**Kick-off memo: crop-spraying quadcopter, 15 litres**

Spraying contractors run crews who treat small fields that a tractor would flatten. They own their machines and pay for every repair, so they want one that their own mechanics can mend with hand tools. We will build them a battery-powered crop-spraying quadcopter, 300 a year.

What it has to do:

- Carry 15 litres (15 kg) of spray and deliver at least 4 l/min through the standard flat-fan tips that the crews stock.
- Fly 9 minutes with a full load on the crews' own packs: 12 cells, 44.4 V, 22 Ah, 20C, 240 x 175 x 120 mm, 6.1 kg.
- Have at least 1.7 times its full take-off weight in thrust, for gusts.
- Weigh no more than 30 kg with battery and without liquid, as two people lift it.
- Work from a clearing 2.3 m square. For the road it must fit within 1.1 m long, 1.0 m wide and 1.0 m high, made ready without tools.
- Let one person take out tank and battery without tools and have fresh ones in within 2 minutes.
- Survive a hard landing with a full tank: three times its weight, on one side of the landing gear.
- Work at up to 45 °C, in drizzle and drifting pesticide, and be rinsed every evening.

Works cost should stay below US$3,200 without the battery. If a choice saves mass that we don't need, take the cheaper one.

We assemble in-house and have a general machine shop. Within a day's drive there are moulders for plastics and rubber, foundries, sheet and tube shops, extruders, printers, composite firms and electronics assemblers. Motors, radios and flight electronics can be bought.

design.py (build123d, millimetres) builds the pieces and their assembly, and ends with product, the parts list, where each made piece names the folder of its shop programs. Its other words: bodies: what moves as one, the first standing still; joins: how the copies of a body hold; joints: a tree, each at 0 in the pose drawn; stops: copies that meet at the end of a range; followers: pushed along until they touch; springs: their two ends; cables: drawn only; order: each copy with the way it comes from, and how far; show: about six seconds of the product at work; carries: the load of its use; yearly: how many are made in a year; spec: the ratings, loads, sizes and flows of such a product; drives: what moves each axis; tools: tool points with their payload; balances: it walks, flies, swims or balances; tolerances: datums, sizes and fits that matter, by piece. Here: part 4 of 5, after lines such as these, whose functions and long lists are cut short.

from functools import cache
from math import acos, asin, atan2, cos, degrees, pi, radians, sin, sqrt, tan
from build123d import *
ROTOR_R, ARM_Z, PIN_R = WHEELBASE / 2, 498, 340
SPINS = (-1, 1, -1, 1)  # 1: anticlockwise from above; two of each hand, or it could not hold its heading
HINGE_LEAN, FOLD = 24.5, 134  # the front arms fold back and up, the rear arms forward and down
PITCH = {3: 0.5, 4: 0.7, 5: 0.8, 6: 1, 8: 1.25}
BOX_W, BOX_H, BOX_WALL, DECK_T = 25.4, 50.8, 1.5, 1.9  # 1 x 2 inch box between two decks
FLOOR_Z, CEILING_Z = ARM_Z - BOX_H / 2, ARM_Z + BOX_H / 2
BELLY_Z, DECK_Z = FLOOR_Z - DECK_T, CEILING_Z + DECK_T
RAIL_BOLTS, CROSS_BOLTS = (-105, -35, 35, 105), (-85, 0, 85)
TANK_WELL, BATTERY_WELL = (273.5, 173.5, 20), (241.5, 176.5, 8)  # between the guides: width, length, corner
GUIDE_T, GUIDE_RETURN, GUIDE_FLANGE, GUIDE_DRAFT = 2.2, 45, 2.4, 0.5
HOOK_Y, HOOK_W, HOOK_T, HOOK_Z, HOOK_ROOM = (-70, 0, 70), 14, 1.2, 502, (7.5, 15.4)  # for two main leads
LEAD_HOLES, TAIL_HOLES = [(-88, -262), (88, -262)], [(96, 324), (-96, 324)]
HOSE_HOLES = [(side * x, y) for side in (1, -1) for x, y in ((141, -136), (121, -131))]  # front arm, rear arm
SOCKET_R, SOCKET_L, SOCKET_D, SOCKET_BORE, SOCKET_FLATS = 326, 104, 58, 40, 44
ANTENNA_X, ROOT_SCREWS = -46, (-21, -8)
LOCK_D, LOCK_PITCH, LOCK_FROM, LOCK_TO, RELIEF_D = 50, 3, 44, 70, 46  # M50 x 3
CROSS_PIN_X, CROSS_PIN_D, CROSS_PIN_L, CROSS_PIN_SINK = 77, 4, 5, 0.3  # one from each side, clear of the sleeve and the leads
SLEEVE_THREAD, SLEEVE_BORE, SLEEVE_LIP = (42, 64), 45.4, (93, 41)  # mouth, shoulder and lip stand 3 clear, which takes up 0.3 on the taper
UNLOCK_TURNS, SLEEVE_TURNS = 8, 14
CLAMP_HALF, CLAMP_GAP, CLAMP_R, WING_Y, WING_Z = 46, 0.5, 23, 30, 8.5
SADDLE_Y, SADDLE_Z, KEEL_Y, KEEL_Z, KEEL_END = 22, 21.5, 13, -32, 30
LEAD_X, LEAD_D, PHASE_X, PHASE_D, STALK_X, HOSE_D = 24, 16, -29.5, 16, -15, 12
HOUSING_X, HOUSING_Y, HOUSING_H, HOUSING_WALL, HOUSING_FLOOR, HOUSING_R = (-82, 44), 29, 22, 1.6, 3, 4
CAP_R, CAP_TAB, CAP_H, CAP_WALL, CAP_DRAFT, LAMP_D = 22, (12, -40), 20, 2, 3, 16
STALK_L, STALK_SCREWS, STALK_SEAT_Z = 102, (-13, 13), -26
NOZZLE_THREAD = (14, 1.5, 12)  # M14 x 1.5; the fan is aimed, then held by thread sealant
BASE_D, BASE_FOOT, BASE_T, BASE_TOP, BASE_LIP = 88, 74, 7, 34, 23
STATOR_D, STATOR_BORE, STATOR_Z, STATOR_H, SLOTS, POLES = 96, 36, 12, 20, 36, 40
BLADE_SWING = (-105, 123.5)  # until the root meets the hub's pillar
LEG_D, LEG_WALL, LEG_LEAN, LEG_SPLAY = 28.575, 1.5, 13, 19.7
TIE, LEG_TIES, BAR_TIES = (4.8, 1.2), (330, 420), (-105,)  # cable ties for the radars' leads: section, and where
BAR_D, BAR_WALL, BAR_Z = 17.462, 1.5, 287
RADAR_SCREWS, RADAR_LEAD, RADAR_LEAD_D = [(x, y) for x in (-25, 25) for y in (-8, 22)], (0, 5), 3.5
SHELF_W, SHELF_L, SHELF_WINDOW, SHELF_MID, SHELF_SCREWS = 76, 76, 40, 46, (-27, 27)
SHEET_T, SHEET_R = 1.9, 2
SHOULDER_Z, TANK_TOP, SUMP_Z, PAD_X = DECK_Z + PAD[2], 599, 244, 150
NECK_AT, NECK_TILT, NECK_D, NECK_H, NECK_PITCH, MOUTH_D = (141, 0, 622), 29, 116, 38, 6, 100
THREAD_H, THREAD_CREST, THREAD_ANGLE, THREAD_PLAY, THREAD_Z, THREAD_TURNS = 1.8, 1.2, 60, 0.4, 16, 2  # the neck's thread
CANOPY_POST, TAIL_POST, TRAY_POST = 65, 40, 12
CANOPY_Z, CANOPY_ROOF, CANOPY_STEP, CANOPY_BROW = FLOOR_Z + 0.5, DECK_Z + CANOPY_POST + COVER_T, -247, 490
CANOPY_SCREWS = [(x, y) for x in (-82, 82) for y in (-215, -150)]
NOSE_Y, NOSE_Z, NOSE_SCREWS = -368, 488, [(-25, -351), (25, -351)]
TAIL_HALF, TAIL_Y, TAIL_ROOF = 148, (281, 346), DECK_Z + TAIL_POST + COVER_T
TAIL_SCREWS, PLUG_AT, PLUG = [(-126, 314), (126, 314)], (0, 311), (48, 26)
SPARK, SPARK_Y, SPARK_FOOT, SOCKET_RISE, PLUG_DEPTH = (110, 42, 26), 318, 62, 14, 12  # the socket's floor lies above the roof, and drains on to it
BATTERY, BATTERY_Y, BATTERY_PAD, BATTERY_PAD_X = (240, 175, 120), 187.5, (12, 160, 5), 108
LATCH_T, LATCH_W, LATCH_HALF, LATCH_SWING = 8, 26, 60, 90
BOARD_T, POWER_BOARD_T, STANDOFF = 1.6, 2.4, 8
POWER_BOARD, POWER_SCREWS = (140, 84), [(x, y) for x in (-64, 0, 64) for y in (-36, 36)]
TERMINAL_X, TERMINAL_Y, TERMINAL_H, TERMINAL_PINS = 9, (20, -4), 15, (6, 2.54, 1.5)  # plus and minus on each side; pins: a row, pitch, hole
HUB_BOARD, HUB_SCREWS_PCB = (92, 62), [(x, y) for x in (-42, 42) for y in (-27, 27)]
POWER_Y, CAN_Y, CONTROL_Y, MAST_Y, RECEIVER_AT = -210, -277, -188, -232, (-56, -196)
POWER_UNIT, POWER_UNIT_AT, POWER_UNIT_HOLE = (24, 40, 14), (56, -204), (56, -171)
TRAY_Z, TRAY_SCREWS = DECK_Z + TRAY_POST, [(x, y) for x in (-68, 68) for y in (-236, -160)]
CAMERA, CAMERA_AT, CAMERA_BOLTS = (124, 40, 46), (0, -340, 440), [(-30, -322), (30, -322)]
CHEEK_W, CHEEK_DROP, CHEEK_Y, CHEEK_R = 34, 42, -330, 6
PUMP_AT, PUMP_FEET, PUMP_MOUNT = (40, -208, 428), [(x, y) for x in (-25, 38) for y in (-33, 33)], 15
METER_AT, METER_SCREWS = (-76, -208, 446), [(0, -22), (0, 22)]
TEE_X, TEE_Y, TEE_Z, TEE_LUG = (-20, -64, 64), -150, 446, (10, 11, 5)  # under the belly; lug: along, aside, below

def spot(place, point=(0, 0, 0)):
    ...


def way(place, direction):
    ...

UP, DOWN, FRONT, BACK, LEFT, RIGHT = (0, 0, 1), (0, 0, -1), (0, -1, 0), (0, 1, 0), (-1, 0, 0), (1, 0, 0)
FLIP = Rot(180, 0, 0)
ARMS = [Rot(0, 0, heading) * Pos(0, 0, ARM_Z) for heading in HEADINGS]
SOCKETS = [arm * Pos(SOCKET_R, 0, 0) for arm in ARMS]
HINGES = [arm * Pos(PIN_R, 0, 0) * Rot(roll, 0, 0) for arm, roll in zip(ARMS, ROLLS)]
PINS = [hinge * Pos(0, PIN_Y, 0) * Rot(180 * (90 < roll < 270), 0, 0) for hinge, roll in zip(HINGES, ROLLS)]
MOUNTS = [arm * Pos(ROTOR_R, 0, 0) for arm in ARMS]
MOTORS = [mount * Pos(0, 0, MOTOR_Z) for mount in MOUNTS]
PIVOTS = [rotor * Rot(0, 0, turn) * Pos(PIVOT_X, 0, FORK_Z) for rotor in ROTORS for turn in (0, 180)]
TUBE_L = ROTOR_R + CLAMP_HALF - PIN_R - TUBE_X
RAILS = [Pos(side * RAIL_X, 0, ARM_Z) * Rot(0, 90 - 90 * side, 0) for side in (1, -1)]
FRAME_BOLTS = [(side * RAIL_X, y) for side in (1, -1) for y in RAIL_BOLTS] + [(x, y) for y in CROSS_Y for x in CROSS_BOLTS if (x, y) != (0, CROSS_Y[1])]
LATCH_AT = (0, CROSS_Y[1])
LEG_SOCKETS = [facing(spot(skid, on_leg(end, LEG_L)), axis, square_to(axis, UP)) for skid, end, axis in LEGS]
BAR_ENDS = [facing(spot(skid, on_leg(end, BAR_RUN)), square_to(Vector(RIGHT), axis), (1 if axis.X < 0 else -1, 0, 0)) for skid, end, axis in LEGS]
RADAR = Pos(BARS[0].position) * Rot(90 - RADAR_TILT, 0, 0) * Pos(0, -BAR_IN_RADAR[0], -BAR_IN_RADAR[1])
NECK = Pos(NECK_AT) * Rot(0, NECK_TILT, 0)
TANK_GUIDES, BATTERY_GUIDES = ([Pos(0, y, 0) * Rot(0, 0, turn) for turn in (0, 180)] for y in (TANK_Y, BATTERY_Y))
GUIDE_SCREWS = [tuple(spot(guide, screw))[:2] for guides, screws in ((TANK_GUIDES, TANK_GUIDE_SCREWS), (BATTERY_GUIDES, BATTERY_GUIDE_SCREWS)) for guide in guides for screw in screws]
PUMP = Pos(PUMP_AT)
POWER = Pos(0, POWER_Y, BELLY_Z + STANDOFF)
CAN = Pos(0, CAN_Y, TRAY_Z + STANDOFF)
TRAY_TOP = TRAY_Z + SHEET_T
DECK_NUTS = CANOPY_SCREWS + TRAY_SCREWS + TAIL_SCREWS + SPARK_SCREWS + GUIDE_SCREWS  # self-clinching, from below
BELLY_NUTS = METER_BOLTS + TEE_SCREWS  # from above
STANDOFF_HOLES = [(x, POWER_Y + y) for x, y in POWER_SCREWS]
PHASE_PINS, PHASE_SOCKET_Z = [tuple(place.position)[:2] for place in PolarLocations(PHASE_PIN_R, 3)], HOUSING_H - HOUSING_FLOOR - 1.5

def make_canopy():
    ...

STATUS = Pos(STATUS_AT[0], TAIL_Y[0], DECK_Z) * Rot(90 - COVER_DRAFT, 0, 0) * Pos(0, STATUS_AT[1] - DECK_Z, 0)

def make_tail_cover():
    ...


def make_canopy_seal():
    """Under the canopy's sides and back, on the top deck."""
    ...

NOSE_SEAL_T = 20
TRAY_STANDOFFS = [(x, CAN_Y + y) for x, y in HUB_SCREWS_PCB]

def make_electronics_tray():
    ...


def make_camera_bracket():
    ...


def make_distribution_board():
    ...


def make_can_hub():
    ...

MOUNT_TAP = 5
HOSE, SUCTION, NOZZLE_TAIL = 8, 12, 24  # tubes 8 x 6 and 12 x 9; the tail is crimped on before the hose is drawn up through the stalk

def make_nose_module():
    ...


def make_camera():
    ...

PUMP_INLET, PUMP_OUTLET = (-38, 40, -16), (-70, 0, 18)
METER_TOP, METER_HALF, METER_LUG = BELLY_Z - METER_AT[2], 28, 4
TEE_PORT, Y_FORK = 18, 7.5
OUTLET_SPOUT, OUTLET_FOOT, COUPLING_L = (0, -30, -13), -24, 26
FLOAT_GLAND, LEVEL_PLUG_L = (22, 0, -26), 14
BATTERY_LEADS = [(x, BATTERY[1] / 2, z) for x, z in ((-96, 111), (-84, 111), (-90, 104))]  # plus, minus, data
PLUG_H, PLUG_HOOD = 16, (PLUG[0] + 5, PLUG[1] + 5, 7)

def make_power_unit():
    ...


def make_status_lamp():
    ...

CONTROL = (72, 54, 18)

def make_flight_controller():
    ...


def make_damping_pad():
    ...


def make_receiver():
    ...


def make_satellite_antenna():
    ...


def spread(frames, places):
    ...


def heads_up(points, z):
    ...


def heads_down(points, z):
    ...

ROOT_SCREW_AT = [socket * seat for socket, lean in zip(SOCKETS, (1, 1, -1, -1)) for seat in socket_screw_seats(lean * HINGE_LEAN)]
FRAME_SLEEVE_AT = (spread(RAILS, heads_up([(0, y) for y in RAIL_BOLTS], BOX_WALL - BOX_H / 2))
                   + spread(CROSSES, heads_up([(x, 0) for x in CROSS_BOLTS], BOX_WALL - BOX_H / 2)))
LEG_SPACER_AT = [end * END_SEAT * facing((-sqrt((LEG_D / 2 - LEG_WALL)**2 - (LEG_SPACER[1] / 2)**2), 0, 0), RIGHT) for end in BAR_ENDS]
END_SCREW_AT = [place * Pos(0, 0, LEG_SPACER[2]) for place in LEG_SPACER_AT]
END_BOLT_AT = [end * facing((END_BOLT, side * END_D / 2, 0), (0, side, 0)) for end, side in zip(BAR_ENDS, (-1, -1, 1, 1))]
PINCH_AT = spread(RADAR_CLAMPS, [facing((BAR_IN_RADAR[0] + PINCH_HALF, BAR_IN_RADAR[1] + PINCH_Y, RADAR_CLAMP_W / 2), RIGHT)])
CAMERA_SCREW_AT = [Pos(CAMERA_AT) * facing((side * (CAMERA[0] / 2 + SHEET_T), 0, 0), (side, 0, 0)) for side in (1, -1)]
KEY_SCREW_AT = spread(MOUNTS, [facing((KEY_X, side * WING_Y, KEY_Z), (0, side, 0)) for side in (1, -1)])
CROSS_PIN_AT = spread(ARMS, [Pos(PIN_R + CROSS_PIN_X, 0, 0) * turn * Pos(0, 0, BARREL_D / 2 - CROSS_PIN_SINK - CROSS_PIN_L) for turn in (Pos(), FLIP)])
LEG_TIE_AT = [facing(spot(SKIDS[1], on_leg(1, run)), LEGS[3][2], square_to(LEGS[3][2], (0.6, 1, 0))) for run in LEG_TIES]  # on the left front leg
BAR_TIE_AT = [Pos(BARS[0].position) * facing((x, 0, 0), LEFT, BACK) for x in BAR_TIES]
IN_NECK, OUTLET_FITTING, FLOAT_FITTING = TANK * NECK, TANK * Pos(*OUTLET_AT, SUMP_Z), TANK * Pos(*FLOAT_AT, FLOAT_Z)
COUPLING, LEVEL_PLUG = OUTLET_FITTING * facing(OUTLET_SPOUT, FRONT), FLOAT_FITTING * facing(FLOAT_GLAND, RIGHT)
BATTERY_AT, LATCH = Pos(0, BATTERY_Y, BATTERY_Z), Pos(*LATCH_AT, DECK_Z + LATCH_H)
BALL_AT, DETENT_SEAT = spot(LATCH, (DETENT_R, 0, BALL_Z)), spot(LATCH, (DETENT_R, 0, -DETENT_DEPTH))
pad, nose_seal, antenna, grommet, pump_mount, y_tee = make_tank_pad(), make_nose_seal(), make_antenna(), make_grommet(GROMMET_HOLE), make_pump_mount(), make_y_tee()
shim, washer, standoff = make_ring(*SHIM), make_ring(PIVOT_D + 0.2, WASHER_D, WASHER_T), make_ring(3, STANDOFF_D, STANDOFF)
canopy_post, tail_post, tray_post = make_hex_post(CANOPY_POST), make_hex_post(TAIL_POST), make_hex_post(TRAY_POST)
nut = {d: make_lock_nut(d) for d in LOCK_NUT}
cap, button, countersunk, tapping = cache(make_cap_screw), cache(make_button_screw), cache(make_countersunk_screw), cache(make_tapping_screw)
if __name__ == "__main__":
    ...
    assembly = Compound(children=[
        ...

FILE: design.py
        *[place * standoff for place in heads_up(STANDOFF_HOLES, BELLY_Z) + heads_up(TRAY_STANDOFFS, TRAY_Z)],  # Board standoff
        POWER * make_distribution_board(),  # Distribution board-1
        CAN * make_can_hub(),  # CAN hub board-1
        *[place * button(3, 8) for place in spread([POWER], heads_up(POWER_SCREWS, POWER_BOARD_T)) + spread([CAN], heads_up(HUB_SCREWS_PCB, BOARD_T))],  # Board screw, nylon patch
        *[place * tray_post for place in heads_up(TRAY_SCREWS, DECK_Z)],  # Tray post
        Pos(0, 0, TRAY_Z) * make_electronics_tray(),  # Electronics tray-1
        *[place * button(3, 8) for place in heads_up(TRAY_SCREWS, TRAY_TOP)],  # Tray screw, nylon patch
        Pos(0, CONTROL_Y, TRAY_TOP) * make_damping_pad(),  # Damping pad-1
        Pos(0, CONTROL_Y, TRAY_TOP + 3) * make_flight_controller(),  # Flight controller-1
        Pos(*RECEIVER_AT, TRAY_TOP) * make_receiver(),  # Radio receiver-1
        Pos(*POWER_UNIT_AT, TRAY_TOP) * make_power_unit(),  # Power unit-1
        Pos(0, MAST_Y, TRAY_TOP) * make_satellite_antenna(),  # Satellite antenna-1
        Pos(0, MAST_Y, TRAY_Z) * FLIP * button(4, 10),  # Mast screw, nylon patch-1
        *[SOCKETS[k] * Pos(ANTENNA_X, 0, DECK_Z - ARM_Z) * antenna for k in (0, 3)],  # Radio antenna
        Pos(0, 0, 0) * make_nose_module(),  # Nose module-1
        *[place * button(3, 8) for place in heads_down(NOSE_SCREWS, BELLY_Z)],  # Nose screw, nylon patch
        Pos(0, CHEEK_Y, BELLY_Z) * make_camera_bracket(),  # Camera bracket-1
        *[place * button(4, 10) for place in heads_down(CAMERA_BOLTS, BELLY_Z - SHEET_T)],  # Camera bolt
        *[place * nut[4] for place in heads_up(CAMERA_BOLTS, FLOOR_Z)],  # Camera nut
        Pos(CAMERA_AT) * make_camera(),  # Camera-1
        *[place * cap(4, 10) for place in CAMERA_SCREW_AT],  # Camera screw, nylon patch

        *[Pos(0, 0, FLOOR_Z + NOSE_SEAL_T / 2) * Rot(0, turn, 0) * nose_seal for turn in (0, 180)],  # Nose seal
        Pos(0, 0, DECK_Z) * make_canopy_seal(),  # Canopy seal-1
        *[place * canopy_post for place in heads_up(CANOPY_SCREWS, DECK_Z)],  # Canopy post
        Pos(0, 0, 0) * make_canopy(),  # Canopy-1
        *[place * tail_post for place in heads_up(TAIL_SCREWS, DECK_Z)],  # Tail post
        Pos(0, 0, 0) * make_tail_cover(),  # Tail cover-1
        STATUS * make_status_lamp(),  # Status lamp-1
        *[place * button(3, 8) for place in heads_up(CANOPY_SCREWS, CANOPY_ROOF) + heads_up(TAIL_SCREWS, TAIL_ROOF)],  # Cover screw, nylon patch
    ])


# ================================================================ product
BLACK, CHARCOAL, SILVER = "#1c1c1e anodised aluminium", "#2c2c2e anodised aluminium", "#c9cacc anodised aluminium"
GREY, NYLON = "#b2b3b5 plastic", "#1b1b1c plastic"
ALU, SECTION = "aluminium 6061-T6", "aluminium 6063-T6"


def made(name, material, finish, **more):
    return {name: {"folder": name.lower().replace(" ", "_"), "material": material, "finish": finish, **more}}


def unit(name, what, grams, finish=NYLON, material="ABS", **more):
    return {name: {"bought": what, "grams": grams, "finish": finish, "material": material, **more}}


def standard(size, *names, **more):
    return {name: {"bought": size, **more} for name in names}


def thread(d, start, end, male=False, pitch=None):
    return {"male": male, "d": d, "pitch": pitch or PITCH[d], "from": list(start), "to": list(end)}


def taps(d, points, z0, z1):
    return [thread(d, (x, y, z0), (x, y, z1)) for x, y in points]


MOTOR = "frameless outrunner motor 96 x 20, 105 rpm/V, 50 V, 50 A continuous, 100 A and 4400 W peak, sensorless, with three-pole plug"
NOZZLE = "spray nozzle M14 x 1.5 with crimped tail for 8 x 6 tube, anti-drip valve, quarter-turn cap and 110-04 flat-fan tip"
TANK_OUTLET = "barbed push-in tank outlet with 50 mesh strainer, drain cap, and self-closing quick coupling for 12 x 9 tube"
FLOAT_SWITCH = "barbed push-in float level switch 5 V with sealed plug"
DIAPHRAGM = "brushless motor 48 V 60 W with driver and diaphragm pump head, 5 l/min, 3.5 bar, push-in ports 12 and 8 mm"
PIECES = {
    **made("Bottom deck", ALU, BLACK), **made("Top deck", ALU, BLACK), **made("Side rail", SECTION, BLACK),
    **made("Cross member", SECTION, BLACK), **made("Right arm socket", ALU, BLACK), **made("Left arm socket", ALU, BLACK), **made("Leg post", ALU, BLACK),
    **made("Frame sleeve", SECTION, "aluminium"), **made("Tank guide", "ASA", NYLON), **made("Battery guide", "ASA", NYLON), **made("Battery pad", "rubber EPDM", "black rubber"),
    **made("Right fork clip", "PA6-GF30", NYLON), **made("Left fork clip", "PA6-GF30", NYLON), **made("Clip liner", "rubber EPDM", "black rubber"),
    **made("Skid loop", ALU, CHARCOAL), **made("Rubber foot", "rubber EPDM", "black rubber"), **made("Leg socket", ALU, BLACK),
    **made("Crossbar", ALU, CHARCOAL), **made("Crossbar end", ALU, BLACK), **made("Radar clamp", "PA12", NYLON), **made("Radar bracket", "aluminium 5052-H32", CHARCOAL),
    **made("Hinge root", ALU, BLACK), **made("Hinge pin", "stainless steel 303", "stainless steel"), **made("Hinge bush", "phosphor bronze", "bronze"), **made("Lead guard", "acetal (POM)", NYLON),
    **made("Hinge leaf", ALU, BLACK, threads=[thread(LOCK_D, (LOCK_FROM, 0, 0), (LOCK_TO, 0, 0), True, LOCK_PITCH)]),

    **made("Lock sleeve", ALU, CHARCOAL, threads=[thread(LOCK_D, (SLEEVE_THREAD[0], 0, 0), (SLEEVE_THREAD[1], 0, 0), False, LOCK_PITCH)]),
    **made("Upper motor clamp", SECTION, SILVER), **made("Lower motor clamp", SECTION, SILVER), **made("Controller housing", ALU, SILVER), **made("Housing lid", ALU, SILVER),
    **made("End cap", "PBT-GF30", "#d9dadc plastic"), **made("Nozzle stalk", "PA6-GF30", NYLON),
    **made("Stator base", ALU, SILVER), **made("Shaft spacer", ALU, "aluminium"),
    **made("Motor bell", ALU, BLACK), **made("Motor shaft", "stainless steel 303", "stainless steel"),
    **made("Blade hub", "aluminium 7075-T6", BLACK), **made("Blade bush", "stainless steel 303", "stainless steel"), **made("Hub top plate", ALU, SILVER), **made("Blade eye", "aluminium 7075-T6", "aluminium"),
    **made("Propeller blade CCW", "PBT-GF30", "#38383a plastic"), **made("Propeller blade CW", "PBT-GF30", "#38383a plastic"),
    **made("Tank", "HDPE", "#a9aaac plastic"), **made("Filler cap", "PP", NYLON, set=True),
    **made("Tank pad", "rubber EPDM", "black rubber"), **made("Cap gasket", "foam", "black rubber"), **made("Cap tether", "rubber EPDM", "black rubber"),
    **made("Latch post", ALU, BLACK), **made("Bay latch", ALU, BLACK), **made("Latch pad", "foam", "black rubber"), **made("Detent spring", "stainless steel 304", "stainless steel"),
    **made("Socket seal", "foam", "black rubber"), **made("Electronics tray", ALU, BLACK), **made("Camera bracket", "aluminium 5052-H32", BLACK),
    **made("Distribution board", "FR4", "green plastic"), **made("CAN hub board", "FR4", "green plastic"),
    **made("Canopy", "ASA", GREY), **made("Tail cover", "ASA", GREY), **made("Canopy seal", "foam", "black rubber"), **made("Nose seal", "foam", "black rubber"),

    **unit("Arm tube", "aluminium tube 6061-T6, 40 x 37, cut, drilled and anodised", 229, CHARCOAL, ALU),
    **unit("Motor stator", MOTOR, 530, "copper", "copper"), **unit("Magnet ring", MOTOR, 173, BLACK, "steel"), **unit("Phase plug", MOTOR, 8, NYLON, "PA6"),
    **unit("Speed controller", "potted field-oriented speed controller 12S, 80 A continuous, 120 A peak, speed capped at 4000 rpm, with phase socket", 110, NYLON, "aluminium"),
    **unit("Navigation lamp", "sealed LED navigation lamp 5 V 1 W", 6, "#ececec plastic", "PC"),
    **unit("Nozzle body", NOZZLE, 36, NYLON, "acetal (POM)", threads=[thread(NOZZLE_THREAD[0], (0, 0, 0), (0, 0, NOZZLE_THREAD[2] - 2.5), True, NOZZLE_THREAD[1])]),
    **unit("Nozzle cap", NOZZLE, 7, "#728c34 plastic", "acetal (POM)"), **unit("Spray tip", NOZZLE, 2, "#3c3c3e plastic", "acetal (POM)"),
    **unit("Blade washer", "nylon thrust washer 12.2 x 22 x 1", 0.3, NYLON, "PA6"), **unit("Shaft shim", "ISO 7093 washer M5, stainless", 1.5, "stainless steel", "stainless steel 304"),
    **unit("Obstacle radar", "24 GHz obstacle radar, CAN, 12 V 2 W, IP67", 85, threads=taps(3, RADAR_SCREWS, 0, 7)),
    **unit("Height radar", "24 GHz height radar, CAN, 12 V 1.5 W, IP67", 60, threads=taps(3, [(x, 0) for x in SHELF_SCREWS], 0, 7)),
    **unit("Outlet strainer", TANK_OUTLET, 26, NYLON, "PP", threads=[thread(15, (0, 0, OUTLET_FOOT), (0, 0, OUTLET_FOOT + 9), False, 1.5)]),
    **unit("Drain cap", TANK_OUTLET, 4, NYLON, "PP", threads=[thread(15, (0, 0, OUTLET_FOOT), (0, 0, OUTLET_FOOT + 6), True, 1.5)]), **unit("Suction coupling", TANK_OUTLET, 8, NYLON, "PP"),
    **unit("Level switch", FLOAT_SWITCH, 35, NYLON, "PP"), **unit("Level plug", FLOAT_SWITCH, 3, NYLON, "PA6"), **unit("Filler basket", "filler basket 100 mm, 30 mesh", 22, "white plastic", "PP"),
    **unit("Vent valve", "umbrella vent valve 6 mm", 1, "black rubber", "silicone"),
    **unit("Pump body", DIAPHRAGM, 290, NYLON, "PA6-GF30"), **unit("Pump rotor", DIAPHRAGM, 100, "steel", "steel"),
    **unit("Pump mount", "rubber anti-vibration mount 15 x 15, M4 female at both ends", 6, "black rubber", "rubber NR",
           threads=[thread(4, (0, 0, 0), (0, 0, MOUNT_TAP)), thread(4, (0, 0, PUMP_MOUNT), (0, 0, PUMP_MOUNT - MOUNT_TAP))]),
    **unit("Flow meter", "turbine flow meter 0.3 to 6 l/min, 5 V pulse output, push-in ports 8 mm", 40, NYLON, "acetal (POM)"),
    **unit("Hose tee", "push-in tee 8 mm with mounting lugs", 12, NYLON, "acetal (POM)"), **unit("Hose Y", "push-in Y tee 8 mm with mounting lugs", 15, NYLON, "acetal (POM)"),
    **unit("Battery", "lithium polymer battery 12S 44.4 V 22 Ah 20C in a hard ABS case, with protection board, thermistor and CAN gauge", 6100, "#4a4b4d plastic"),
    **unit("Battery plug", "hooded battery plug 250 A, 500 A for 10 s, with signal pins", 55, NYLON, "PA6"),
    **unit("Anti-spark module", "potted anti-spark switch module 60 V 250 A, 500 A for 10 s, with 400 A fuse, current sensor and drained socket, IP67", 170, BLACK, "aluminium"),
    **unit("Power unit", "flight controller power unit, 60 V to 12 V 3 A, with voltage sensing", 22, BLACK, "aluminium"),
    **unit("Status lamp", "self-adhesive twin LED status lamp 5 V 0.3 W", 4),
    **unit("Flight controller", "agricultural flight controller 12 V 5 W with three inertial sensors and two barometers", 90, "#2a2a2c plastic"),
    **unit("Damping pad", "self-adhesive damping pad 3 mm", 3, "grey rubber", "foam"), **unit("Radio receiver", "2.4 GHz control and video receiver 12 V 3 W", 25),
    **unit("Satellite antenna", "GNSS antenna and compass on a mast, 5 V 0.5 W", 50, threads=taps(4, [(0, 0)], 0, 10)),
    **unit("Radio antenna", "2.4 GHz post antenna, M8 stud with nylon patch", 25, threads=[thread(8, (0, 0, 0), (0, 0, -9), True)]),
    **unit("Nose module", "forward sensor and lamp module, CAN, 12 V 3 W, IP67", 95, threads=taps(3, NOSE_SCREWS, FLOOR_Z, FLOOR_Z + 9)),
    **unit("Camera", "FPV camera with two lamps 12 V 8 W, IP67", 130, threads=[thread(4, (side * CAMERA[0] / 2, 0, 0), (side * (CAMERA[0] / 2 - 10), 0, 0)) for side in (-1, 1)]),
    **unit("Leg tie", "cable tie 4.8 x 160, black nylon", 0.9, NYLON, "PA6", flexible=True), **unit("Crossbar tie", "cable tie 4.8 x 120, black nylon", 0.7, NYLON, "PA6", flexible=True),
    **unit("Cable hook", "self-adhesive cable hook for two 7 mm leads", 0.8, NYLON, "PA6"),
    **unit("Cross pin", "ISO 8752 spring pin 4 x 5, stainless", 0.3, "stainless steel", "stainless steel 304"),
    **unit("Leg pin", "ISO 8752 spring pin 5 x 28, stainless", 2.6, "stainless steel", "stainless steel 304"),
    **unit("Tank grommet", "top-hat tank grommet, FKM, 25 mm hole, 20 mm spigot", 3, "black rubber", "rubber FKM"),
    **unit("Latch washer", "ISO 7093 washer M6, stainless", 2.8, "stainless steel", "stainless steel 304"),
    **unit("Hose bush", "rubber cable bush for a 12 mm hole, 13.5 long", 0.7, "black rubber", "rubber EPDM"),
    **unit("Leg spacer", "round spacer 7 x 4.2 x 27", 1.8, BLACK, "aluminium"),
    **unit("Lead bush", "rubber cable bush for a 16 mm hole", 0.5, "black rubber", "rubber EPDM"), **unit("Phase bush", "rubber bush for a 16 mm hole, 3 long", 0.3, "black rubber", "rubber EPDM"),
    **unit("Bearing wave spring", "stainless bearing preload wave spring 22.5 x 27.8, free height 3.3, 52 N a mm", 0.9, "stainless steel", "spring steel"),
    **unit("Grommet", "rubber grommet for a 20 mm hole", 2, "black rubber", "rubber EPDM"), **unit("Hose grommet", "rubber grommet for a 14 mm hole", 1, "black rubber", "rubber EPDM"),
    **{name: unit(name, f"hexagon spacer M3 x {length}, male and female, stud with nylon patch", round(length / 14, 1), BLACK, "aluminium",
                  threads=[thread(3, (0, 0, 0), (0, 0, -5), True), thread(3, (0, 0, length), (0, 0, length - 8))])[name]
       for name, length in (("Canopy post", CANOPY_POST), ("Tail post", TAIL_POST), ("Tray post", TRAY_POST))},

    **standard("BEARING 6001", "Bearing outer ring", "Bearing inner ring"), **standard("ORING 42x1.5", "Sleeve O-ring"), **standard("ORING 14x2", "Blade O-ring"),
    **standard("CLINCH M3", "Deck nut", "Belly nut"), **standard("STANDOFF M3x8", "Board standoff"), **standard("ISO2338 4x10", "Stop dowel", "Post dowel"), **standard("BALL 5", "Detent ball", finish="stainless steel", material="stainless steel 420"),
    **standard("ISO10511 M3", "End nut", "Pinch nut"), **standard("ISO10511 M4", "Clip nut", "Frame nut", "Camera nut"), **standard("ISO7040 M6", "Hinge nut"),
    **standard("ISO7380 M3x30", "End bolt", finish="stainless steel"), **standard("ISO7380 M3x12", "Key screw, thread lock"), **standard("ISO7380 M3x8", "Guide screw, nylon patch"),
    **standard("ISO7380 M3x8", "Radar screw, nylon patch", "Board screw, nylon patch", "End cap screw, nylon patch", "Meter screw, nylon patch", "Module screw, nylon patch", "Tray screw, nylon patch", "Nose screw, nylon patch", "Cover screw, nylon patch"),
    **standard("ISO7380 M4x6", "Mount screw, thread lock"), **standard("ISO7380 M4x10", "Pump screw, thread lock", "Mast screw, nylon patch", "Camera bolt"),
    **standard("ISO7380 M4x40", "Crossbar screw, thread lock", finish="stainless steel"), **standard("ISO7380 M4x10", "Root screw, thread lock", finish="stainless steel"),
    **standard("ISO7380 M5x10", "Socket screw, thread lock", "Shaft screw, thread lock"), **standard("ISO7380 M6x12", "Latch screw, thread lock"),
    **standard("ISO4762 M3x20", "Pinch screw"), **standard("ISO4762 M3x35", "Manifold screw, nylon patch"),
    **standard("ISO4762 M4x10", "Camera screw, nylon patch"), **standard("ISO4762 M4x12", "Hub screw, thread lock", "Clip screw"), **standard("ISO4762 M4x16", "Clamp screw, thread lock"),
    **standard("ISO4762 M4x30", "Lid screw, thread lock"), **standard("ISO4762 M4x35", "Motor screw, thread lock"), **standard("ISO4762 M4x65", "Frame bolt"),
    **standard("ISO4762 M4x65", "Post bolt, thread lock"),
    **standard("ISO4762 M6x30", "Blade bolt, thread lock", finish="stainless steel"), **standard("ISO4762 M8x70", "Leg bolt, thread lock"),
    **standard("ISO10642 M4x10", "Saddle screw, thread lock"), **standard("TAPPING 3.5x13", "Bracket screw", "Stalk screw"),
}
CORNERS = ("right front", "right rear", "left rear", "left front")


def copies(name, count, group=0):
    """The names of so many copies, from the group-th run of them."""
    return [f"{name}-{group * count + n + 1}" for n in range(count)]


def one(name, k=0):
    return f"{name}-{k + 1}"


def locked(name):
    return name + ", thread lock"


def patched(name):
    return name + ", nylon patch"


def socket_of(k):
    return one(("Right", "Left")[k // 2] + " arm socket", k % 2)


def blades_of(k):
    return copies("Propeller blade CCW" if SPINS[k] > 0 else "Propeller blade CW", 2, k // 2)


def washers_of(k):
    return copies("Blade washer", 2, k), copies("Blade washer", 2, k + 4)


def clip_name(n):
    return one(("Right", "Left")[n // 2] + " fork clip", n % 2)


CLIP_OF = (0, 3, 1, 2)  # the fork that takes each arm
ON_ARM = {"Hinge leaf": 1, "Hinge bush": 2, "Sleeve O-ring": 1, "Arm tube": 1, "Cross pin": 2, "Upper motor clamp": 1, "Lower motor clamp": 1, locked("Clamp screw"): 4,
          "Controller housing": 1, locked("Saddle screw"): 4, "Speed controller": 1, "Housing lid": 1, locked("Lid screw"): 2, locked("Motor screw"): 4, "End cap": 1,
          "Navigation lamp": 1, "End cap screw, nylon patch": 2, "Nozzle stalk": 1, "Stalk screw": 2, "Nozzle body": 1, "Nozzle cap": 1, "Spray tip": 1, "Stator base": 1, "Motor stator": 1,
          "Bearing outer ring": 2, "Lead bush": 1, "Phase bush": 1, "Hose bush": 1, "Phase plug": 1, "Bearing wave spring": 1, locked("Key screw"): 2}
ON_ROTOR = {"Motor bell": 1, "Magnet ring": 1, "Motor shaft": 1, "Shaft shim": 1, locked("Shaft screw"): 1, "Bearing inner ring": 2, "Blade hub": 1, locked("Hub screw"): 4,
            "Blade bush": 2, "Blade O-ring": 2, "Shaft spacer": 1, "Hub top plate": 1, locked("Blade bolt"): 2}

STANDOFFS, BOARD_SCREWS = (copies(name, len(POWER_SCREWS + HUB_SCREWS_PCB)) for name in ("Board standoff", "Board screw, nylon patch"))
ON_POWER, ON_HUB = slice(len(POWER_SCREWS)), slice(len(POWER_SCREWS), None)

BODIES = {"frame": ["Bottom deck-1"], "pump rotor": ["Pump rotor-1"], "latch": ["Bay latch-1", *copies("Latch pad", 2)], "detent": ["Detent ball-1"], "battery": ["Battery-1", "Battery plug-1"],
          "filler cap": ["Filler cap-1", "Cap gasket-1", "Vent valve-1", "Cap tether-1"]}
JOINTS, STOPS, DRIVES, STOWED = [], [], [], {}
JOINS = [["Tank-1", "Tank pad-1", "rests"], ["Tank-1", "Tank pad-2", "rests"], ["Filler basket-1", "Tank-1", "rests"], ["Socket seal-1", "Anti-spark module-1", "glue"],
         ["Outlet strainer-1", "Tank grommet-1", "press"], ["Level switch-1", "Tank grommet-2", "press"],
         ["Vent valve-1", "Filler cap-1", "snap"], ["Filler cap-1", "Cap tether-1", "stake"], ["Damping pad-1", "Electronics tray-1", "glue"],
         ["Flight controller-1", "Damping pad-1", "glue"], ["Radio receiver-1", "Electronics tray-1", "glue"], ["Power unit-1", "Electronics tray-1", "glue"], ["Status lamp-1", "Tail cover-1", "glue"],
         ["Canopy seal-1", "Top deck-1", "glue"], *([name, "Bottom deck-1", "glue"] for name in copies("Nose seal", 2)), *([name, "Top deck-1", "glue"] for name in copies("Tank pad", 2)),
         *([name, "Bottom deck-1", "press"] for name in STANDOFFS[ON_POWER]), *([name, "Electronics tray-1", "press"] for name in STANDOFFS[ON_HUB]),
         *([name, "Bottom deck-1", "snap"] for name in copies("Grommet", 2) + copies("Hose grommet", 4)), *([name, "Top deck-1", "snap"] for name in copies("Grommet", 2, 1)),
         *([name, "Bottom deck-1", "glue"] for name in copies("Battery pad", 2)), *([name, "Bay latch-1", "glue"] for name in copies("Latch pad", 2)),
         ["Stop dowel-1", "Latch post-1", "press"], ["Post dowel-1", "Latch post-1", "press"], *([name, "Crossbar-1", "clamp"] for name in copies("Radar clamp", 2)),
         *([one("Rubber foot", k), one("Skid loop", k // 2), "press"] for k in range(4)), *([one("Leg pin", k), one("Leg socket", k), "press"] for k in range(4)),
         *([one("Clip liner", n), clip_name(n), "glue"] for n in range(4)), *([name, "Skid loop-2", "tie"] for name in copies("Leg tie", len(LEG_TIES))), ["Crossbar tie-1", "Crossbar-1", "tie"],
         *([name, one("Battery guide", k), "glue"] for k in range(2) for name in copies("Cable hook", len(HOOK_Y), k)),
         *([name, "Top deck-1", "press"] for name in copies("Deck nut", len(DECK_NUTS))), *([name, "Bottom deck-1", "press"] for name in copies("Belly nut", len(BELLY_NUTS))),
         *([name, "Tank-1", "press"] for name in copies("Tank grommet", 2)), ["Cap gasket-1", "Filler cap-1", "press"]]
for k, corner in enumerate(CORNERS):
    arm, rotor, sleeve_body = f"{corner} arm", f"{corner} rotor", f"{corner} sleeve"
    BODIES[arm] = [copy for name, count in ON_ARM.items() for copy in copies(name, count, k)] + [one("Lead guard", 2 * k + 1)]
    BODIES[rotor] = [copy for name, count in ON_ROTOR.items() for copy in copies(name, count, k)] + sum(washers_of(k), [])
    BODIES[sleeve_body] = [one("Lock sleeve", k)]
    stow = -90 if k in (0, 3) else 90  # the front blades stow beyond the motor, clear of the tank; the rear ones along their arm
    STOWED[k] = {f"{corner} lock": 360 * UNLOCK_TURNS, f"{corner} blade 1": stow, f"{corner} blade 2": -stow}
    JOINTS += [
        {"name": f"{corner} fold", "type": "hinge", "on": "frame", "moves": arm, "at": PINS[k].position, "axis": way(HINGES[k], UP), "range": [0, FOLD], "after": STOWED[k],
         "holds_by": [one("Lock sleeve", k), one("Hinge root", k)]},  # when open; folded, the fork's liner holds it
        {"name": f"{corner} lock", "type": "screw", "on": arm, "moves": sleeve_body, "at": HINGES[k].position, "axis": way(HINGES[k], RIGHT), "pitch": LOCK_PITCH,
         "range": [0, 360 * SLEEVE_TURNS], "comes_out": True, "holds_by": [one("Sleeve O-ring", k), one("Lock sleeve", k)]},
        {"name": rotor, "type": "hinge", "on": arm, "moves": rotor, "at": MOTORS[k].position, "axis": UP}]
    for n, blade in enumerate(blades_of(k)):
        name = f"{corner} blade {n + 1}"
        BODIES[name] = [blade, one("Blade eye", 2 * k + n)]
        JOINS.append([*BODIES[name], "overmould"])
        JOINTS.append({"name": name, "type": "hinge", "on": rotor, "moves": name, "at": PIVOTS[2 * k + n].position, "axis": UP, "range": sorted(SPINS[k] * angle for angle in BLADE_SWING),
                       "holds_by": [washers_of(k)[1][n], blade]})
    STOPS += [{"joint": f"{corner} fold", "at": 0, "between": [one("Hinge leaf", k), one("Hinge root", k)]}, {"joint": f"{corner} fold", "at": FOLD, "between": [one("Arm tube", k), clip_name(CLIP_OF[k])]},
              {"joint": f"{corner} lock", "at": 0, "between": [one("Lock sleeve", k), one("Hinge root", k)]}]
    DRIVES.append({"joint": rotor, "by": [one("Motor stator", k), one("Magnet ring", k)], "rated": 4.5, "peak": 8, "speed": 24000, "brake": False})  # 0.091 N m/A: 50 A and 88 A; a full tank asks 4.1, an empty one 2.6
    JOINS += [[one(a, k), one(b, k), how] for a, b, how in (
        ("Arm tube", "Hinge leaf", "glue"), ("Phase plug", "Stator base", "glue"), ("Upper motor clamp", "Arm tube", "clamp"), ("Lower motor clamp", "Arm tube", "clamp"),
        ("Speed controller", "Controller housing", "glue"), ("Navigation lamp", "End cap", "glue"), ("Motor stator", "Stator base", "glue"), ("Magnet ring", "Motor bell", "glue"),
        ("Motor shaft", "Motor bell", "press"), ("Lead bush", "Controller housing", "press"), ("Phase bush", "Housing lid", "press"), ("Hose bush", "Lower motor clamp", "press"))]
    JOINS += [[name, one(seat, k), "press"] for piece, seat in (("Hinge bush", "Hinge leaf"), ("Cross pin", "Hinge leaf"), ("Bearing inner ring", "Motor shaft")) for name in copies(piece, 2, k)]
    JOINS += [[one(piece, 2 * k + n), one(seat, k), "press"] for piece, n, seat in (("Lead guard", 0, "Hinge root"), ("Lead guard", 1, "Hinge leaf"), ("Bearing outer ring", 1, "Stator base"))]
JOINTS += [
    {"name": "pump", "type": "hinge", "on": "frame", "moves": "pump rotor", "at": PUMP_AT, "axis": RIGHT},
    {"name": "latch", "type": "hinge", "on": "frame", "moves": "latch", "at": (*LATCH_AT, TANK_TOP), "axis": UP, "range": [0, LATCH_SWING], "holds_by": ["Detent ball-1", "Bay latch-1"]},
    {"name": "detent", "type": "slide", "on": "frame", "moves": "detent", "at": BALL_AT, "axis": UP, "range": [-1, 0]},
    {"name": "filler cap", "type": "screw", "on": "frame", "moves": "filler cap", "at": IN_NECK.position, "axis": way(NECK, UP), "pitch": NECK_PITCH, "range": [0, 360 * (THREAD_TURNS + 3)],
     "comes_out": True, "holds_by": ["Cap gasket-1", "Tank-1"]},
    {"name": "battery", "type": "slide", "on": "frame", "moves": "battery", "at": BATTERY_AT.position, "axis": UP, "range": [0, 140], "comes_out": True, "after": {"latch": LATCH_SWING},
     "holds_by": "hand"}]  # its weight keeps it on its pads, and the latch keeps it in
STOPS += [{"joint": "battery", "at": 0, "between": ["Battery-1", "Battery pad-1"]}, *({"joint": "latch", "at": end, "between": ["Bay latch-1", "Stop dowel-1"]} for end in (0, LATCH_SWING))]
DRIVES.append({"joint": "pump", "by": ["Pump body-1", "Pump rotor-1"], "rated": 0.15, "peak": 0.4, "speed": 18000, "brake": False})


# ---------------------------------------------------------------- order of assembly
def put(names, direction=None, travel=60):
    names = [names] if isinstance(names, str) else names
    return {"put": names, "from": [round(v, 5) for v in direction], "travel": travel} if direction else {"put": names}


def group(name, steps, direction, travel=80):
    return [{"group": name, "steps": steps}, put("@" + name, direction, travel)]


def drive_in(name, places, first=0, travel=45):
    """Each fastener along its own axis."""
    return [put(one(name, first + n), way(place, UP), travel) for n, place in enumerate(places)]


def rail_steps(k):
    steps = [put(one("Side rail", k)), put(copies("Frame sleeve", len(RAIL_BOLTS), k), way(RAILS[k], UP))]
    for clip in ((0, 3), (1, 2))[k]:
        out = (1 - 2 * k, 0, 0)
        steps += [put(clip_name(clip), out, 30), put(one("Clip liner", clip), BACK, 20), put(copies("Clip screw", 2, clip), out, 45), put(copies("Clip nut", 2, clip), -Vector(out), 35)]
    return group(f"rail {k + 1}", steps, UP, 200)


def guide_steps(k):
    out, name = way(BATTERY_GUIDES[k], RIGHT), f"guide {k + 1}"
    return [{"group": name, "steps": [put(one("Battery guide", k)), put(copies("Cable hook", len(HOOK_Y), k), out, 15)]}, {"put": ["@" + name], "path": [out * -14, [0, 0, 70]]}]


def skid_steps(k):
    steps = [put(one("Skid loop", k)), {"put": copies("Rubber foot", 2, k), "along": one("Skid loop", k)}]
    for n in (2 * k, 2 * k + 1):
        steps += [put(one("Leg socket", n), way(LEG_SOCKETS[n], UP), 50), put(one("Leg pin", n), way(LEG_SOCKETS[n], BACK), 35)]
    return group(f"skid {k + 1}", steps, (1 - 2 * k, 0, 0), 120)


def crossbar_steps(k):
    ends = (k, 3 - k)
    steps = [put(one("Crossbar", k))]
    for n, pinch in enumerate(PINCH_AT if k == 0 else []):
        steps += [put(one("Radar clamp", n), (2 * n - 1, 0, 0), 150), *drive_in("Pinch screw", [pinch], n, 25), put(one("Pinch nut", n), way(pinch, DOWN), 15)]
    for n in ends:
        steps += [put(one("Crossbar end", n), way(BAR_ENDS[n], RIGHT), 30), *drive_in("End bolt", [END_BOLT_AT[n]], n), put(one("End nut", n), way(END_BOLT_AT[n], DOWN), 15)]
    return group(f"crossbar {k + 1}", steps, LEFT, 60)


def arm_steps(k):
    out, pin_up, name = way(ARMS[k], RIGHT), way(PINS[k], UP), CORNERS[k]
    bearings = list(zip(copies("Bearing outer ring", 2, k), copies("Bearing inner ring", 2, k)))
    bell = [put(one("Motor bell", k)), put(one("Motor shaft", k), UP, 45), put(one("Magnet ring", k), DOWN, 20)]
    motor = [put(one("Stator base", k)), put(list(bearings[1]), DOWN, 35), put(one("Shaft spacer", k), DOWN, 30),
             put(list(bearings[0]), DOWN, 20), put([one("Motor stator", k), one("Phase plug", k)], UP, 60),
             *group(f"{name} bell", bell, UP, 40), put(one("Shaft shim", k), DOWN, 15), put(one(locked("Shaft screw"), k), DOWN, 20),
             put(one("Bearing wave spring", k), DOWN, 15)]
    drive = [put(one("Upper motor clamp", k)), put(one("Controller housing", k), UP, 30), put(copies(locked("Saddle screw"), 4, k), UP, 35), put(one("Speed controller", k), UP, 30),
             put(one("Lead bush", k), UP, 35), *group(f"{name} lid", [put(one("Housing lid", k)), put(one("Phase bush", k), DOWN, 15)], UP, 30),
             put(copies(locked("Lid screw"), 2, k), DOWN, 40), *group(f"{name} motor", motor, UP, 20), put(copies(locked("Motor screw"), 4, k), DOWN, 60)]
    spray = [put(one("Lower motor clamp", k)), put(one("Hose bush", k), DOWN, 20), put(one("Nozzle stalk", k), DOWN, 20), put(copies("Stalk screw", 2, k), UP, 45),
             put([one(piece, k) for piece in ("Nozzle body", "Nozzle cap", "Spray tip")], DOWN, 20)]
    cap = [put(one("End cap", k)), put(one("Navigation lamp", k), -out, 30)]
    arm = [put(one("Hinge leaf", k)), put(one("Hinge bush", 2 * k), pin_up, 12), put(one("Hinge bush", 2 * k + 1), -pin_up, 12), put(one("Sleeve O-ring", k), out, 15),
           put(one("Lead guard", 2 * k + 1), out, 100), put(one("Arm tube", k), out, 55), *drive_in("Cross pin", CROSS_PIN_AT[2 * k:2 * k + 2], 2 * k, 10), put(one("Lock sleeve", k), out, TUBE_L + 40),
           *group(f"{name} drive", drive, UP, 40), *drive_in(locked("Key screw"), KEY_SCREW_AT[2 * k:2 * k + 2], 2 * k, 15), *group(f"{name} nozzle", spray, DOWN, 40),
           put(copies(locked("Clamp screw"), 4, k), DOWN, 30), *group(f"{name} cap", cap, out, 20), put(copies(patched("End cap screw"), 2, k), out, 30)]
    root = [put(one("Hinge root", k)), put(one("Lead guard", 2 * k), -out, 55)]
    return [*group(f"{name} root", root, out, 45), *drive_in(locked("Root screw"), ROOT_SCREW_AT[4 * k:4 * k + 4], 4 * k, 14), *group(f"{name} arm", arm, out, 60),
            put(one("Hinge pin", k), pin_up, 50), put(one("Hinge nut", k), -pin_up, 16)]


def propeller_steps(k):
    below, above = washers_of(k)
    steps = [put(names, UP, 35) for names in (one("Blade hub", k), copies(locked("Hub screw"), 4, k), copies("Blade bush", 2, k), below)]
    for n, blade in enumerate(blades_of(k)):
        steps += group(f"{CORNERS[k]} blade {n + 1}", [put(one("Blade eye", 2 * k + n)), put(blade, UP, 15)], UP, 35)  # moulded round its eye
    return steps + [put(names, UP, 35) for names in (above, copies("Blade O-ring", 2, k), one("Hub top plate", k), copies(locked("Blade bolt"), 2, k))]


NECK_UP, RADAR_OUT = way(NECK, UP), way(RADAR, UP)
ORDER = [
    put("Bottom deck-1"), put(STANDOFFS[ON_POWER], DOWN, 15), put(copies("Belly nut", len(BELLY_NUTS)), UP, 10), put(copies("Grommet", 2) + copies("Hose grommet", 4), UP, 15),
    put(copies("Nose seal", 2) + copies("Battery pad", 2), UP, 30), put(["Hose tee-1", *copies("Hose Y", 2)], DOWN, 20), put(copies(patched("Manifold screw"), 3), DOWN, 45),
    put(copies("Pump mount", 4), DOWN, 20), put(copies(locked("Mount screw"), 4), UP, 15), put(["Pump body-1", "Pump rotor-1"], DOWN, 30), put(copies(locked("Pump screw"), 4), DOWN, 70),
    put("Flow meter-1", DOWN, 30), put(copies(patched("Meter screw"), 2), DOWN, 50), put("Nose module-1", UP, 30), put(copies(patched("Nose screw"), 2), DOWN, 15),
    put("Camera bracket-1", DOWN, 20), put(copies("Camera bolt", 2), DOWN, 20), put(copies("Camera nut", 2), UP, 15), *rail_steps(0), *rail_steps(1),
    put(copies("Cross member", 3), UP), put(copies("Frame sleeve", len(FRAME_SLEEVE_AT))[2 * len(RAIL_BOLTS):], UP),
    put([socket_of(k) for k in range(4)], UP), put(copies(locked("Socket screw"), 16, 1), DOWN, 20), put(copies("Leg post", 4), UP),
    put("Distribution board-1", UP), put(BOARD_SCREWS[ON_POWER], UP, 15),
    *group("top deck", [put("Top deck-1"), put(copies("Deck nut", len(DECK_NUTS)), DOWN, 10)], UP, 160), put(copies("Grommet", 2, 1), UP, 15), put(copies(locked("Socket screw"), 16), UP, 20),
    put(copies("Frame bolt", len(FRAME_BOLTS)), UP, 70), put(copies("Frame nut", len(FRAME_BOLTS)), DOWN, 12), put(copies("Tank guide", 2), UP, 70),
    *guide_steps(0), *guide_steps(1), put(copies(patched("Guide screw"), len(GUIDE_SCREWS)), UP, 30),
    *group("post", [put("Latch post-1"), put("Stop dowel-1", UP, 15), put("Post dowel-1", DOWN, 15)], UP, 20), put(one(locked("Post bolt")), DOWN, 75),
    *group("landing gear", [*skid_steps(0), *crossbar_steps(0), *crossbar_steps(1), *skid_steps(1), *drive_in("Leg spacer", LEG_SPACER_AT),
                            *drive_in(locked("Crossbar screw"), END_SCREW_AT, travel=50)], DOWN, 90),
    put(copies(locked("Leg bolt"), 4), UP, 80),
    *group("radars", [put("Radar bracket-1"), put("Obstacle radar-1", RADAR_OUT, 20), put(copies(patched("Radar screw"), 4), -RADAR_OUT, 12), put("Height radar-1", UP, 20),
                      put(copies(patched("Radar screw"), 2, 2), DOWN, 15)], FRONT, 90), put(copies("Bracket screw", 4), RADAR_OUT, 20),
    {"put": [*copies("Leg tie", len(LEG_TIES)), "Crossbar tie-1"], "in_place": "tied"},
    put("Camera-1", FRONT), *drive_in(patched("Camera screw"), CAMERA_SCREW_AT, travel=15), *(step for k in range(4) for step in arm_steps(k)),
    put(copies("Radio antenna", 2), UP, 20), put(copies("Tray post", 4), UP, 15),
    *group("tray", [put("Electronics tray-1"), put(STANDOFFS[ON_HUB], DOWN, 15), put("CAN hub board-1", UP, 20), put(BOARD_SCREWS[ON_HUB], UP, 15),
                    *(put(name, UP, 25) for name in ("Damping pad-1", "Flight controller-1", "Radio receiver-1", "Power unit-1", "Satellite antenna-1")), put(one(patched("Mast screw")), DOWN, 15)], UP, 30),
    put(copies(patched("Tray screw"), 4), UP, 15), put("Anti-spark module-1", UP, 20), put(copies(patched("Module screw"), 2), UP, 15), put(copies("Canopy post", 4) + copies("Tail post", 2), UP, 15),
    put("Socket seal-1", UP, 30), put("Canopy seal-1", UP, 120), put("Canopy-1", UP, 180), *group("tail", [put("Tail cover-1"), put("Status lamp-1", FRONT, 15)], UP), put(copies(patched("Cover screw"), 6), UP, 15),
    put(copies("Tank pad", 2), UP, 15),
    *group("tank", [put("Tank-1"), put(copies("Tank grommet", 2), DOWN, 15), put(["Outlet strainer-1", "Drain cap-1", "Suction coupling-1"], DOWN, 50),
                    put(["Level switch-1", "Level plug-1"], DOWN, 50), put("Filler basket-1", NECK_UP, 50),
                    {"group": "filler", "steps": [put("Filler cap-1"), put("Vent valve-1", NECK_UP, 15), put("Cap gasket-1", -NECK_UP, 45)]},
                    {**put("@filler", NECK_UP, 45), "lead": NECK_PITCH, "at": IN_NECK.position}, {"put": ["Cap tether-1"], "in_place": "tied"}], UP, 340),  # its ring is stretched over the neck
    put(["Battery-1", "Battery plug-1"], UP, 140), put("Detent spring-1", UP, 30), put("Detent ball-1", UP, 15),
    *group("latch", [put("Bay latch-1"), put(copies("Latch pad", 2), DOWN, 15)], UP, 30), put("Latch washer-1", UP, 20), put(one(locked("Latch screw")), UP, 30),
    *(step for k in range(4) for step in propeller_steps(k))]


# ---------------------------------------------------------------- leads and hoses
def stops(body, place, *points):
    """Points of a cable's way, each (x, y, z, direction), given in that place."""
    return [[body, spot(place, point[:3]), way(place, point[3]).normalized()] for point in points]


def on_frame(side, *points):
    """Points on the frame, given for its right side."""
    return [["frame", (side * x, y, z), Vector(side * u, v, w).normalized()] for x, y, z, (u, v, w) in points]


def run(side, radius, *corners, body="frame", place=Pos()):
    """Straight from corner to corner and bent at each, given for the right side."""
    corners = [spot(place, (side * x, y, z)) for x, y, z in corners]
    ways = [(b - a).normalized() for a, b in zip(corners, corners[1:])]
    points = [[body, corners[0], ways[0]]]
    for at, before, after in zip(corners[1:], ways, ways[1:]):
        reach = radius * tan(radians(before.get_angle(after)) / 2)
        points += [[body, at - before * reach, before], [body, at + after * reach, after]]
    points.append([body, corners[-1], ways[-1]])
    return [point for point, on in zip(points, points[1:]) if (on[1] - point[1]).length > 1.5] + points[-1:]


def cable(d, colour, through):
    return {"d": d, "finish": f"{colour} rubber", "through": through}


PACK_LEAD, MAIN, ARM_LEAD, SIGNAL = 10, 6.5, 5.5, 3  # 4, 8 and 10 AWG in silicone
DUCT_X, HOOK_X, UNDER_DECK = (144, 152), BATTERY_WELL[0] / 2 + GUIDE_T + HOOK_T + HOOK_ROOM[0] / 2 - 0.2, 517.5  # between tank guide and side rail; in the hooks
COIL_X, COIL_R, COIL_PITCH, COIL_TURNS = 115, 13.5, 80, 3
PLUG_Z, PLUG_X, DRIVE_PLUG_Y, POLE_PITCH = POWER.position.Z + POWER_BOARD_T + 5.2, POWER_BOARD[0] / 2 + 11, (-13, 13), 10.9  # the XT90 plugs: front arm, rear arm
FRONT_PLUGS, UNIT_PLUG = (26, -26), (48, 34)  # pump and hub; power unit
CONTROL_Z, HUB_TOP, HUB_PORT_X, HUB_PORT_Y, HUB_LAMP_X = TRAY_TOP + 11.5, CAN.position.Z + BOARD_T + 2.2, HUB_BOARD[0] / 2, (-14, 0, 14), -18
CONTROL_FRONT, CONTROL_BACK, WINDOW_Y = CONTROL_Y - CONTROL[1] / 2 + 2, CONTROL_Y + CONTROL[1] / 2 - 2, -226
ESC_END, ESC_Z, MOUTH_R = 6, SADDLE_Z + HOUSING_FLOOR + 9, SOCKET_R - SOCKET_L
HOSE_IN_ARM, SIGNAL_IN_ARM, POLES_IN_ARM = (8, 0), (-1.5, 9), ((-8, -3.2), (-8, 3.2))  # beside and above the arm's axis


def from_controller(x, z):
    """The corners out of the flight controller, down through tray and top deck."""
    return [(x, CONTROL_FRONT, CONTROL_Z), (x, WINDOW_Y, CONTROL_Z), (x, WINDOW_Y, z)]


def in_socket(front, r, y, z):
    """A point on the way into the right front or rear socket."""
    return tuple(spot(ARMS[not front], (r, y, z)))


def along_arm(k, y, z):
    """Through hinge and tube; the coil in the tube holds 90 mm of slack, of which the fold takes 75."""
    arm, lead = f"{CORNERS[k]} arm", COIL_PITCH / (2 * pi)
    turns = [(PIN_R + COIL_X + COIL_PITCH * n / 4, atan2(z, y) + n * pi / 2) for n in range(1, 4 * COIL_TURNS)]
    coil = [(x, COIL_R * cos(angle), COIL_R * sin(angle), (lead, -COIL_R * sin(angle), COIL_R * cos(angle))) for x, angle in turns]
    return stops("frame", ARMS[k], (PIN_R - 40, y, z, RIGHT)) + stops(arm, ARMS[k], (PIN_R + CROSS_PIN_X + 10, y, z, RIGHT), *coil, (ROTOR_R - 80, y, z, RIGHT))

def arm_cables(k):
    side, front, arm = (1 if k < 2 else -1), k in (0, 3), f"{CORNERS[k]} arm"
    inside, lines = MOUTH_R + 12, []

    def in_pod(radius, *corners):
        return run(1, radius, *((x, side * y, z) for x, y, z in corners), body=arm, place=MOUNTS[k])

    for n, (colour, (y, z)) in enumerate(zip(("black", "red")[::-side], POLES_IN_ARM)):
        plug_y, low, up = POWER_Y + DRIVE_PLUG_Y[not front] + (n - 0.5) * POLE_PITCH, FLOOR_Z + 6 + 6 * n, 6 * n - 3
        if front:
            corners = [(104 - 7 * n, plug_y, PLUG_Z), in_socket(front, 195, y, z)]
        else:
            corners = [(99 - 8 * n, plug_y, PLUG_Z), (118, -156, low), (DUCT_X[1], -98, low), (DUCT_X[1], -40, ARM_Z + z), (DUCT_X[1], DUCT_X[1] + y * sqrt(2), ARM_Z + z)]
        start = run(side, 17, (PLUG_X, plug_y, PLUG_Z), *corners, in_socket(front, inside, y, z))
        end = stops(arm, MOUNTS[k], (-25, side * y, z, RIGHT)) + in_pod(17, (7, up, 4 * n - 5), (LEAD_X + 2, up, 4 * n - 5), (LEAD_X + 2, up, ESC_Z), (ESC_END, up, ESC_Z))
        lines.append(cable(ARM_LEAD, colour, start + along_arm(k, side * y, z) + end))
    y, z = SIGNAL_IN_ARM
    if front:
        corners = [*from_controller(21, ARM_Z + z), (104, -226, ARM_Z + z), in_socket(front, 200, y, z)]
    else:
        corners = [*from_controller(24.5, UNDER_DECK - 4), (60, WINDOW_Y, UNDER_DECK - 3), (84, -204, UNDER_DECK), (DUCT_X[1], -108, UNDER_DECK), (DUCT_X[1], 60, UNDER_DECK), (DUCT_X[1], DUCT_X[1] + y * sqrt(2), ARM_Z + z)]
    end = in_pod(9.5, (-30, y - 4, z + 2), (0, y - 4, z + 2), (LEAD_X - 3.5, 0, z), (LEAD_X - 3.5, 0, ESC_Z - 3.5), (ESC_END, 0, ESC_Z - 3.5))
    lines.append(cable(SIGNAL, "white", run(side, 10, *corners, in_socket(front, inside, y, z)) + along_arm(k, side * y, z) + end))
    (y, z), (hx, hy), rise = HOSE_IN_ARM, HOSE_HOLES[not front], ARM_Z - 2
    port = Vector(TEE_X[2] + TEE_PORT, TEE_Y + (-Y_FORK if front else Y_FORK), TEE_Z)
    corners = [] if front else [(DUCT_X[0], -98, rise), (DUCT_X[0], DUCT_X[0] + y * sqrt(2), ARM_Z)]
    start = run(side, 24.5, port, port + Vector(8, 0, 0), (hx, hy, TEE_Z), (hx, hy, rise), *corners, in_socket(front, inside + 10, y, z))
    end = stops(arm, MOUNTS[k], (STALK_X - 26, side * 3, 6, RIGHT), (STALK_X, 0, -20, DOWN), (STALK_X, 0, KEEL_Z - STALK_L + NOZZLE_TAIL, DOWN))
    lines.append(cable(HOSE, "grey", start + along_arm(k, side * y, z) + end))
    lines += [cable(4.5, "orange", stops(arm, MOTORS[k], (PHASE_X + x, y, BASE_T, UP), (PHASE_X + x, y, STATOR_Z, UP))) for x, y in PHASE_PINS]
    lamp = in_pod(6.5, (ESC_END, 12, ESC_Z), (LEAD_X + 5.8, 9, ESC_Z), (LEAD_X + 7, 0, ESC_Z - 2), (LEAD_X + 5.6, 0, 18), (LEAD_X + 5.6, 0, 0), (CLAMP_HALF + CAP_H - CAP_WALL - 7, 0, 0))
    return lines + [cable(2, "black", lamp)]


def main_lead(side, n):
    """From the anti-spark module down through the top deck, forward through hooks and duct, to plus or minus."""
    (hx, hy), ty, level = TAIL_HOLES[0], TERMINAL_Y[n], HOOK_Z + 10.5 - 7 * n
    y, top, lug = hy + 7 * n - 3.5, DECK_Z + 19, POWER.position.Z + POWER_BOARD_T + TERMINAL_H + 4
    return cable(MAIN, ("red", "black")[n], run(
        side, 20, (SPARK[0] / 2, y, top), (hx, y, top), (hx, y, level - 8.5), (HOOK_X, y - 19, level - 8.5), (HOOK_X, 270, level), (HOOK_X, 106, level), (DUCT_X[0], 72, level),
        (DUCT_X[0], -105, level), (89 - 15 * n, POWER_Y + ty, level), (40, POWER_Y + ty, lug), (TERMINAL_X + 8, POWER_Y + ty, lug)))


def to_tail():
    """The corners of a small lead from the bay to the tail cover, outside the hooks."""
    hx, hy = TAIL_HOLES[0]
    return [(100, -165, UNDER_DECK), (DUCT_X[0], -108, UNDER_DECK), (DUCT_X[0], 80, UNDER_DECK), (136, 112, UNDER_DECK), (136, hy, UNDER_DECK - 5), (hx + 5.5, hy, UNDER_DECK - 5)]


def under_nose(dx, dy, above, below):
    """The corners over and under a grommet of the bottom deck."""
    x, y = LEAD_HOLES[1]
    return [(x + dx, y + dy, above), (x + dx, y + dy, below)]


def from_hub(port, x):
    return [(HUB_PORT_X, CAN_Y + HUB_PORT_Y[port], HUB_TOP), (x, CAN_Y + HUB_PORT_Y[port], HUB_TOP)]


def down_the_leg(side):
    """One of two leads under the ties, behind the left front leg and the crossbar."""
    y, leg, bar = side * (RADAR_LEAD_D / 2 + 0.1), (LEG_D + RADAR_LEAD_D) / 2 + 0.15, (BAR_D + RADAR_LEAD_D) / 2 + 0.15
    return (stops("frame", LEG_TIE_AT[1], (leg, y, 5, DOWN)) + stops("frame", LEG_TIE_AT[0], (leg, y, -5, DOWN))
            + stops("frame", BAR_TIE_AT[0], (bar, y, 10, DOWN), (bar, y, -15, DOWN)))


def to_antenna(k):
    side, (x, y), top = (1 if k == 0 else -1), RECEIVER_AT, BOX_H / 2 + DECK_T - 9
    start = run(1, 6.5, (x + 7 + 2 * side, y - 24, TRAY_TOP + 7), (x + 7 + 2 * side, -229, TRAY_TOP + 7), (-42 + 2 * side, -230, TRAY_Z - 2), (-42 + 2 * side, -230.5, 511), (-42 + 16 * side, -234, 511))
    return cable(2, "black", start + run(side, 10, (80, -234, 511), (106, -230, 511), in_socket(True, 204, 3, 14), in_socket(True, MOUTH_R + 12, 3, 14))
                 + stops("frame", SOCKETS[k], (ANTENNA_X - 8, 0, 13, (1, 0, 0.1)), (ANTENNA_X, 0, top, (0.6, 0, 1))))


SPOUT, INLET, OUTLET = spot(COUPLING, (0, 0, COUPLING_L)), spot(PUMP, PUMP_INLET), spot(PUMP, PUMP_OUTLET)
GLAND, PUMP_END = spot(LEVEL_PLUG, (0, 0, LEVEL_PLUG_L)), spot(PUMP, (63, 0, 0))
(MX, MY, MZ), (UX, UY), (RX, RY) = METER_AT, POWER_UNIT_AT, RECEIVER_AT
POWER_FRONT, SMALL_PLUG_Z, UNIT_Z = POWER_Y - POWER_BOARD[1] / 2 - 6, PLUG_Z - 2.5, TRAY_TOP + POWER_UNIT[2] / 2
# Main rail: 44.4 V (50.4 V full); 126 A in a loaded hover and 345 A at full thrust. From the battery by 4 AWG through plug and anti-spark module (250 A, 500 A for 10 s,
#   400 A fuse), then by two 8 AWG leads a pole, one on each side, to the distribution board, where each has a 250 A press-fit terminal.
# Rotors: 32 A each in the hover, 86 A at the peak. XT90 and 10 AWG to each speed controller (80 A, 120 A peak), a three-pole plug to its stator, a 5 V lead to its lamp;
#   pulse widths from the flight controller. No brakes or encoders.
# Pump: 1.4 A through a 5 A fuse to its own driver; pulse width from the flight controller.
# Flight controller: 12 V 0.7 A from a power unit on a 2 A fuse of its own, which also reports the rail's voltage. The battery's gauge and the module's current sensor
#   reach it by CAN, for the low-battery warning and return. On it: flow meter, level switch, satellite antenna, and the receiver with two antennas and the camera's video lead.
# Hub, on a 3 A fuse: 12 V 1.3 A and CAN for both radars, nose module and camera, each port behind a resettable fuse; CAN only to the flight controller; 5 V for the status lamp.
# Stopping: disarm by radio, then pull the battery plug.
# Spray: 5 l/min needs 1.9 bar at the tips and 2.7 at the pump; every joint lies under the belly. Hoses are listed as cables, and the leads' plugs and lugs are left out
CABLES = [
    *(line for k in range(4) for line in arm_cables(k)), *(main_lead(side, n) for side in (1, -1) for n in (0, 1)), to_antenna(0), to_antenna(3),
    *(cable(d, colour, run(1, 3 * d, (x, y, z), (x, PLUG_AT[1] - BATTERY_Y + aside, z), (-PLUG_HOOD[0] / 2, PLUG_AT[1] - BATTERY_Y + aside, z), body="battery", place=BATTERY_AT))
      for d, colour, aside, (x, y, z) in zip((PACK_LEAD, PACK_LEAD, SIGNAL), ("red", "black", "white"), (6, -6, 0), BATTERY_LEADS)),
    cable(SIGNAL, "white", run(-1, 9.5, *from_controller(28, UNDER_DECK), (50, -220, UNDER_DECK), *to_tail(),
                               (TAIL_HOLES[0][0] + 5.5, TAIL_HOLES[0][1], DECK_Z + 12), (88, 308, DECK_Z + 14), (SPARK[0] / 2, 308, DECK_Z + 14))),
    cable(SUCTION, "grey", run(1, 36, SPOUT, (SPOUT.X, SPOUT.Y - 36, SPOUT.Z), (INLET.X, INLET.Y + 36, INLET.Z), INLET)),
    cable(HOSE, "grey", on_frame(1, (*OUTLET, LEFT), (MX + METER_HALF, MY, MZ, LEFT))),
    cable(HOSE, "grey", run(1, 25, (MX - METER_HALF, MY, MZ), (MX - METER_HALF - 25, MY, MZ), (MX - METER_HALF - 25, TEE_Y, TEE_Z - TEE_PORT - 25), (TEE_X[0], TEE_Y, TEE_Z - TEE_PORT - 25), (TEE_X[0], TEE_Y, TEE_Z - TEE_PORT))),
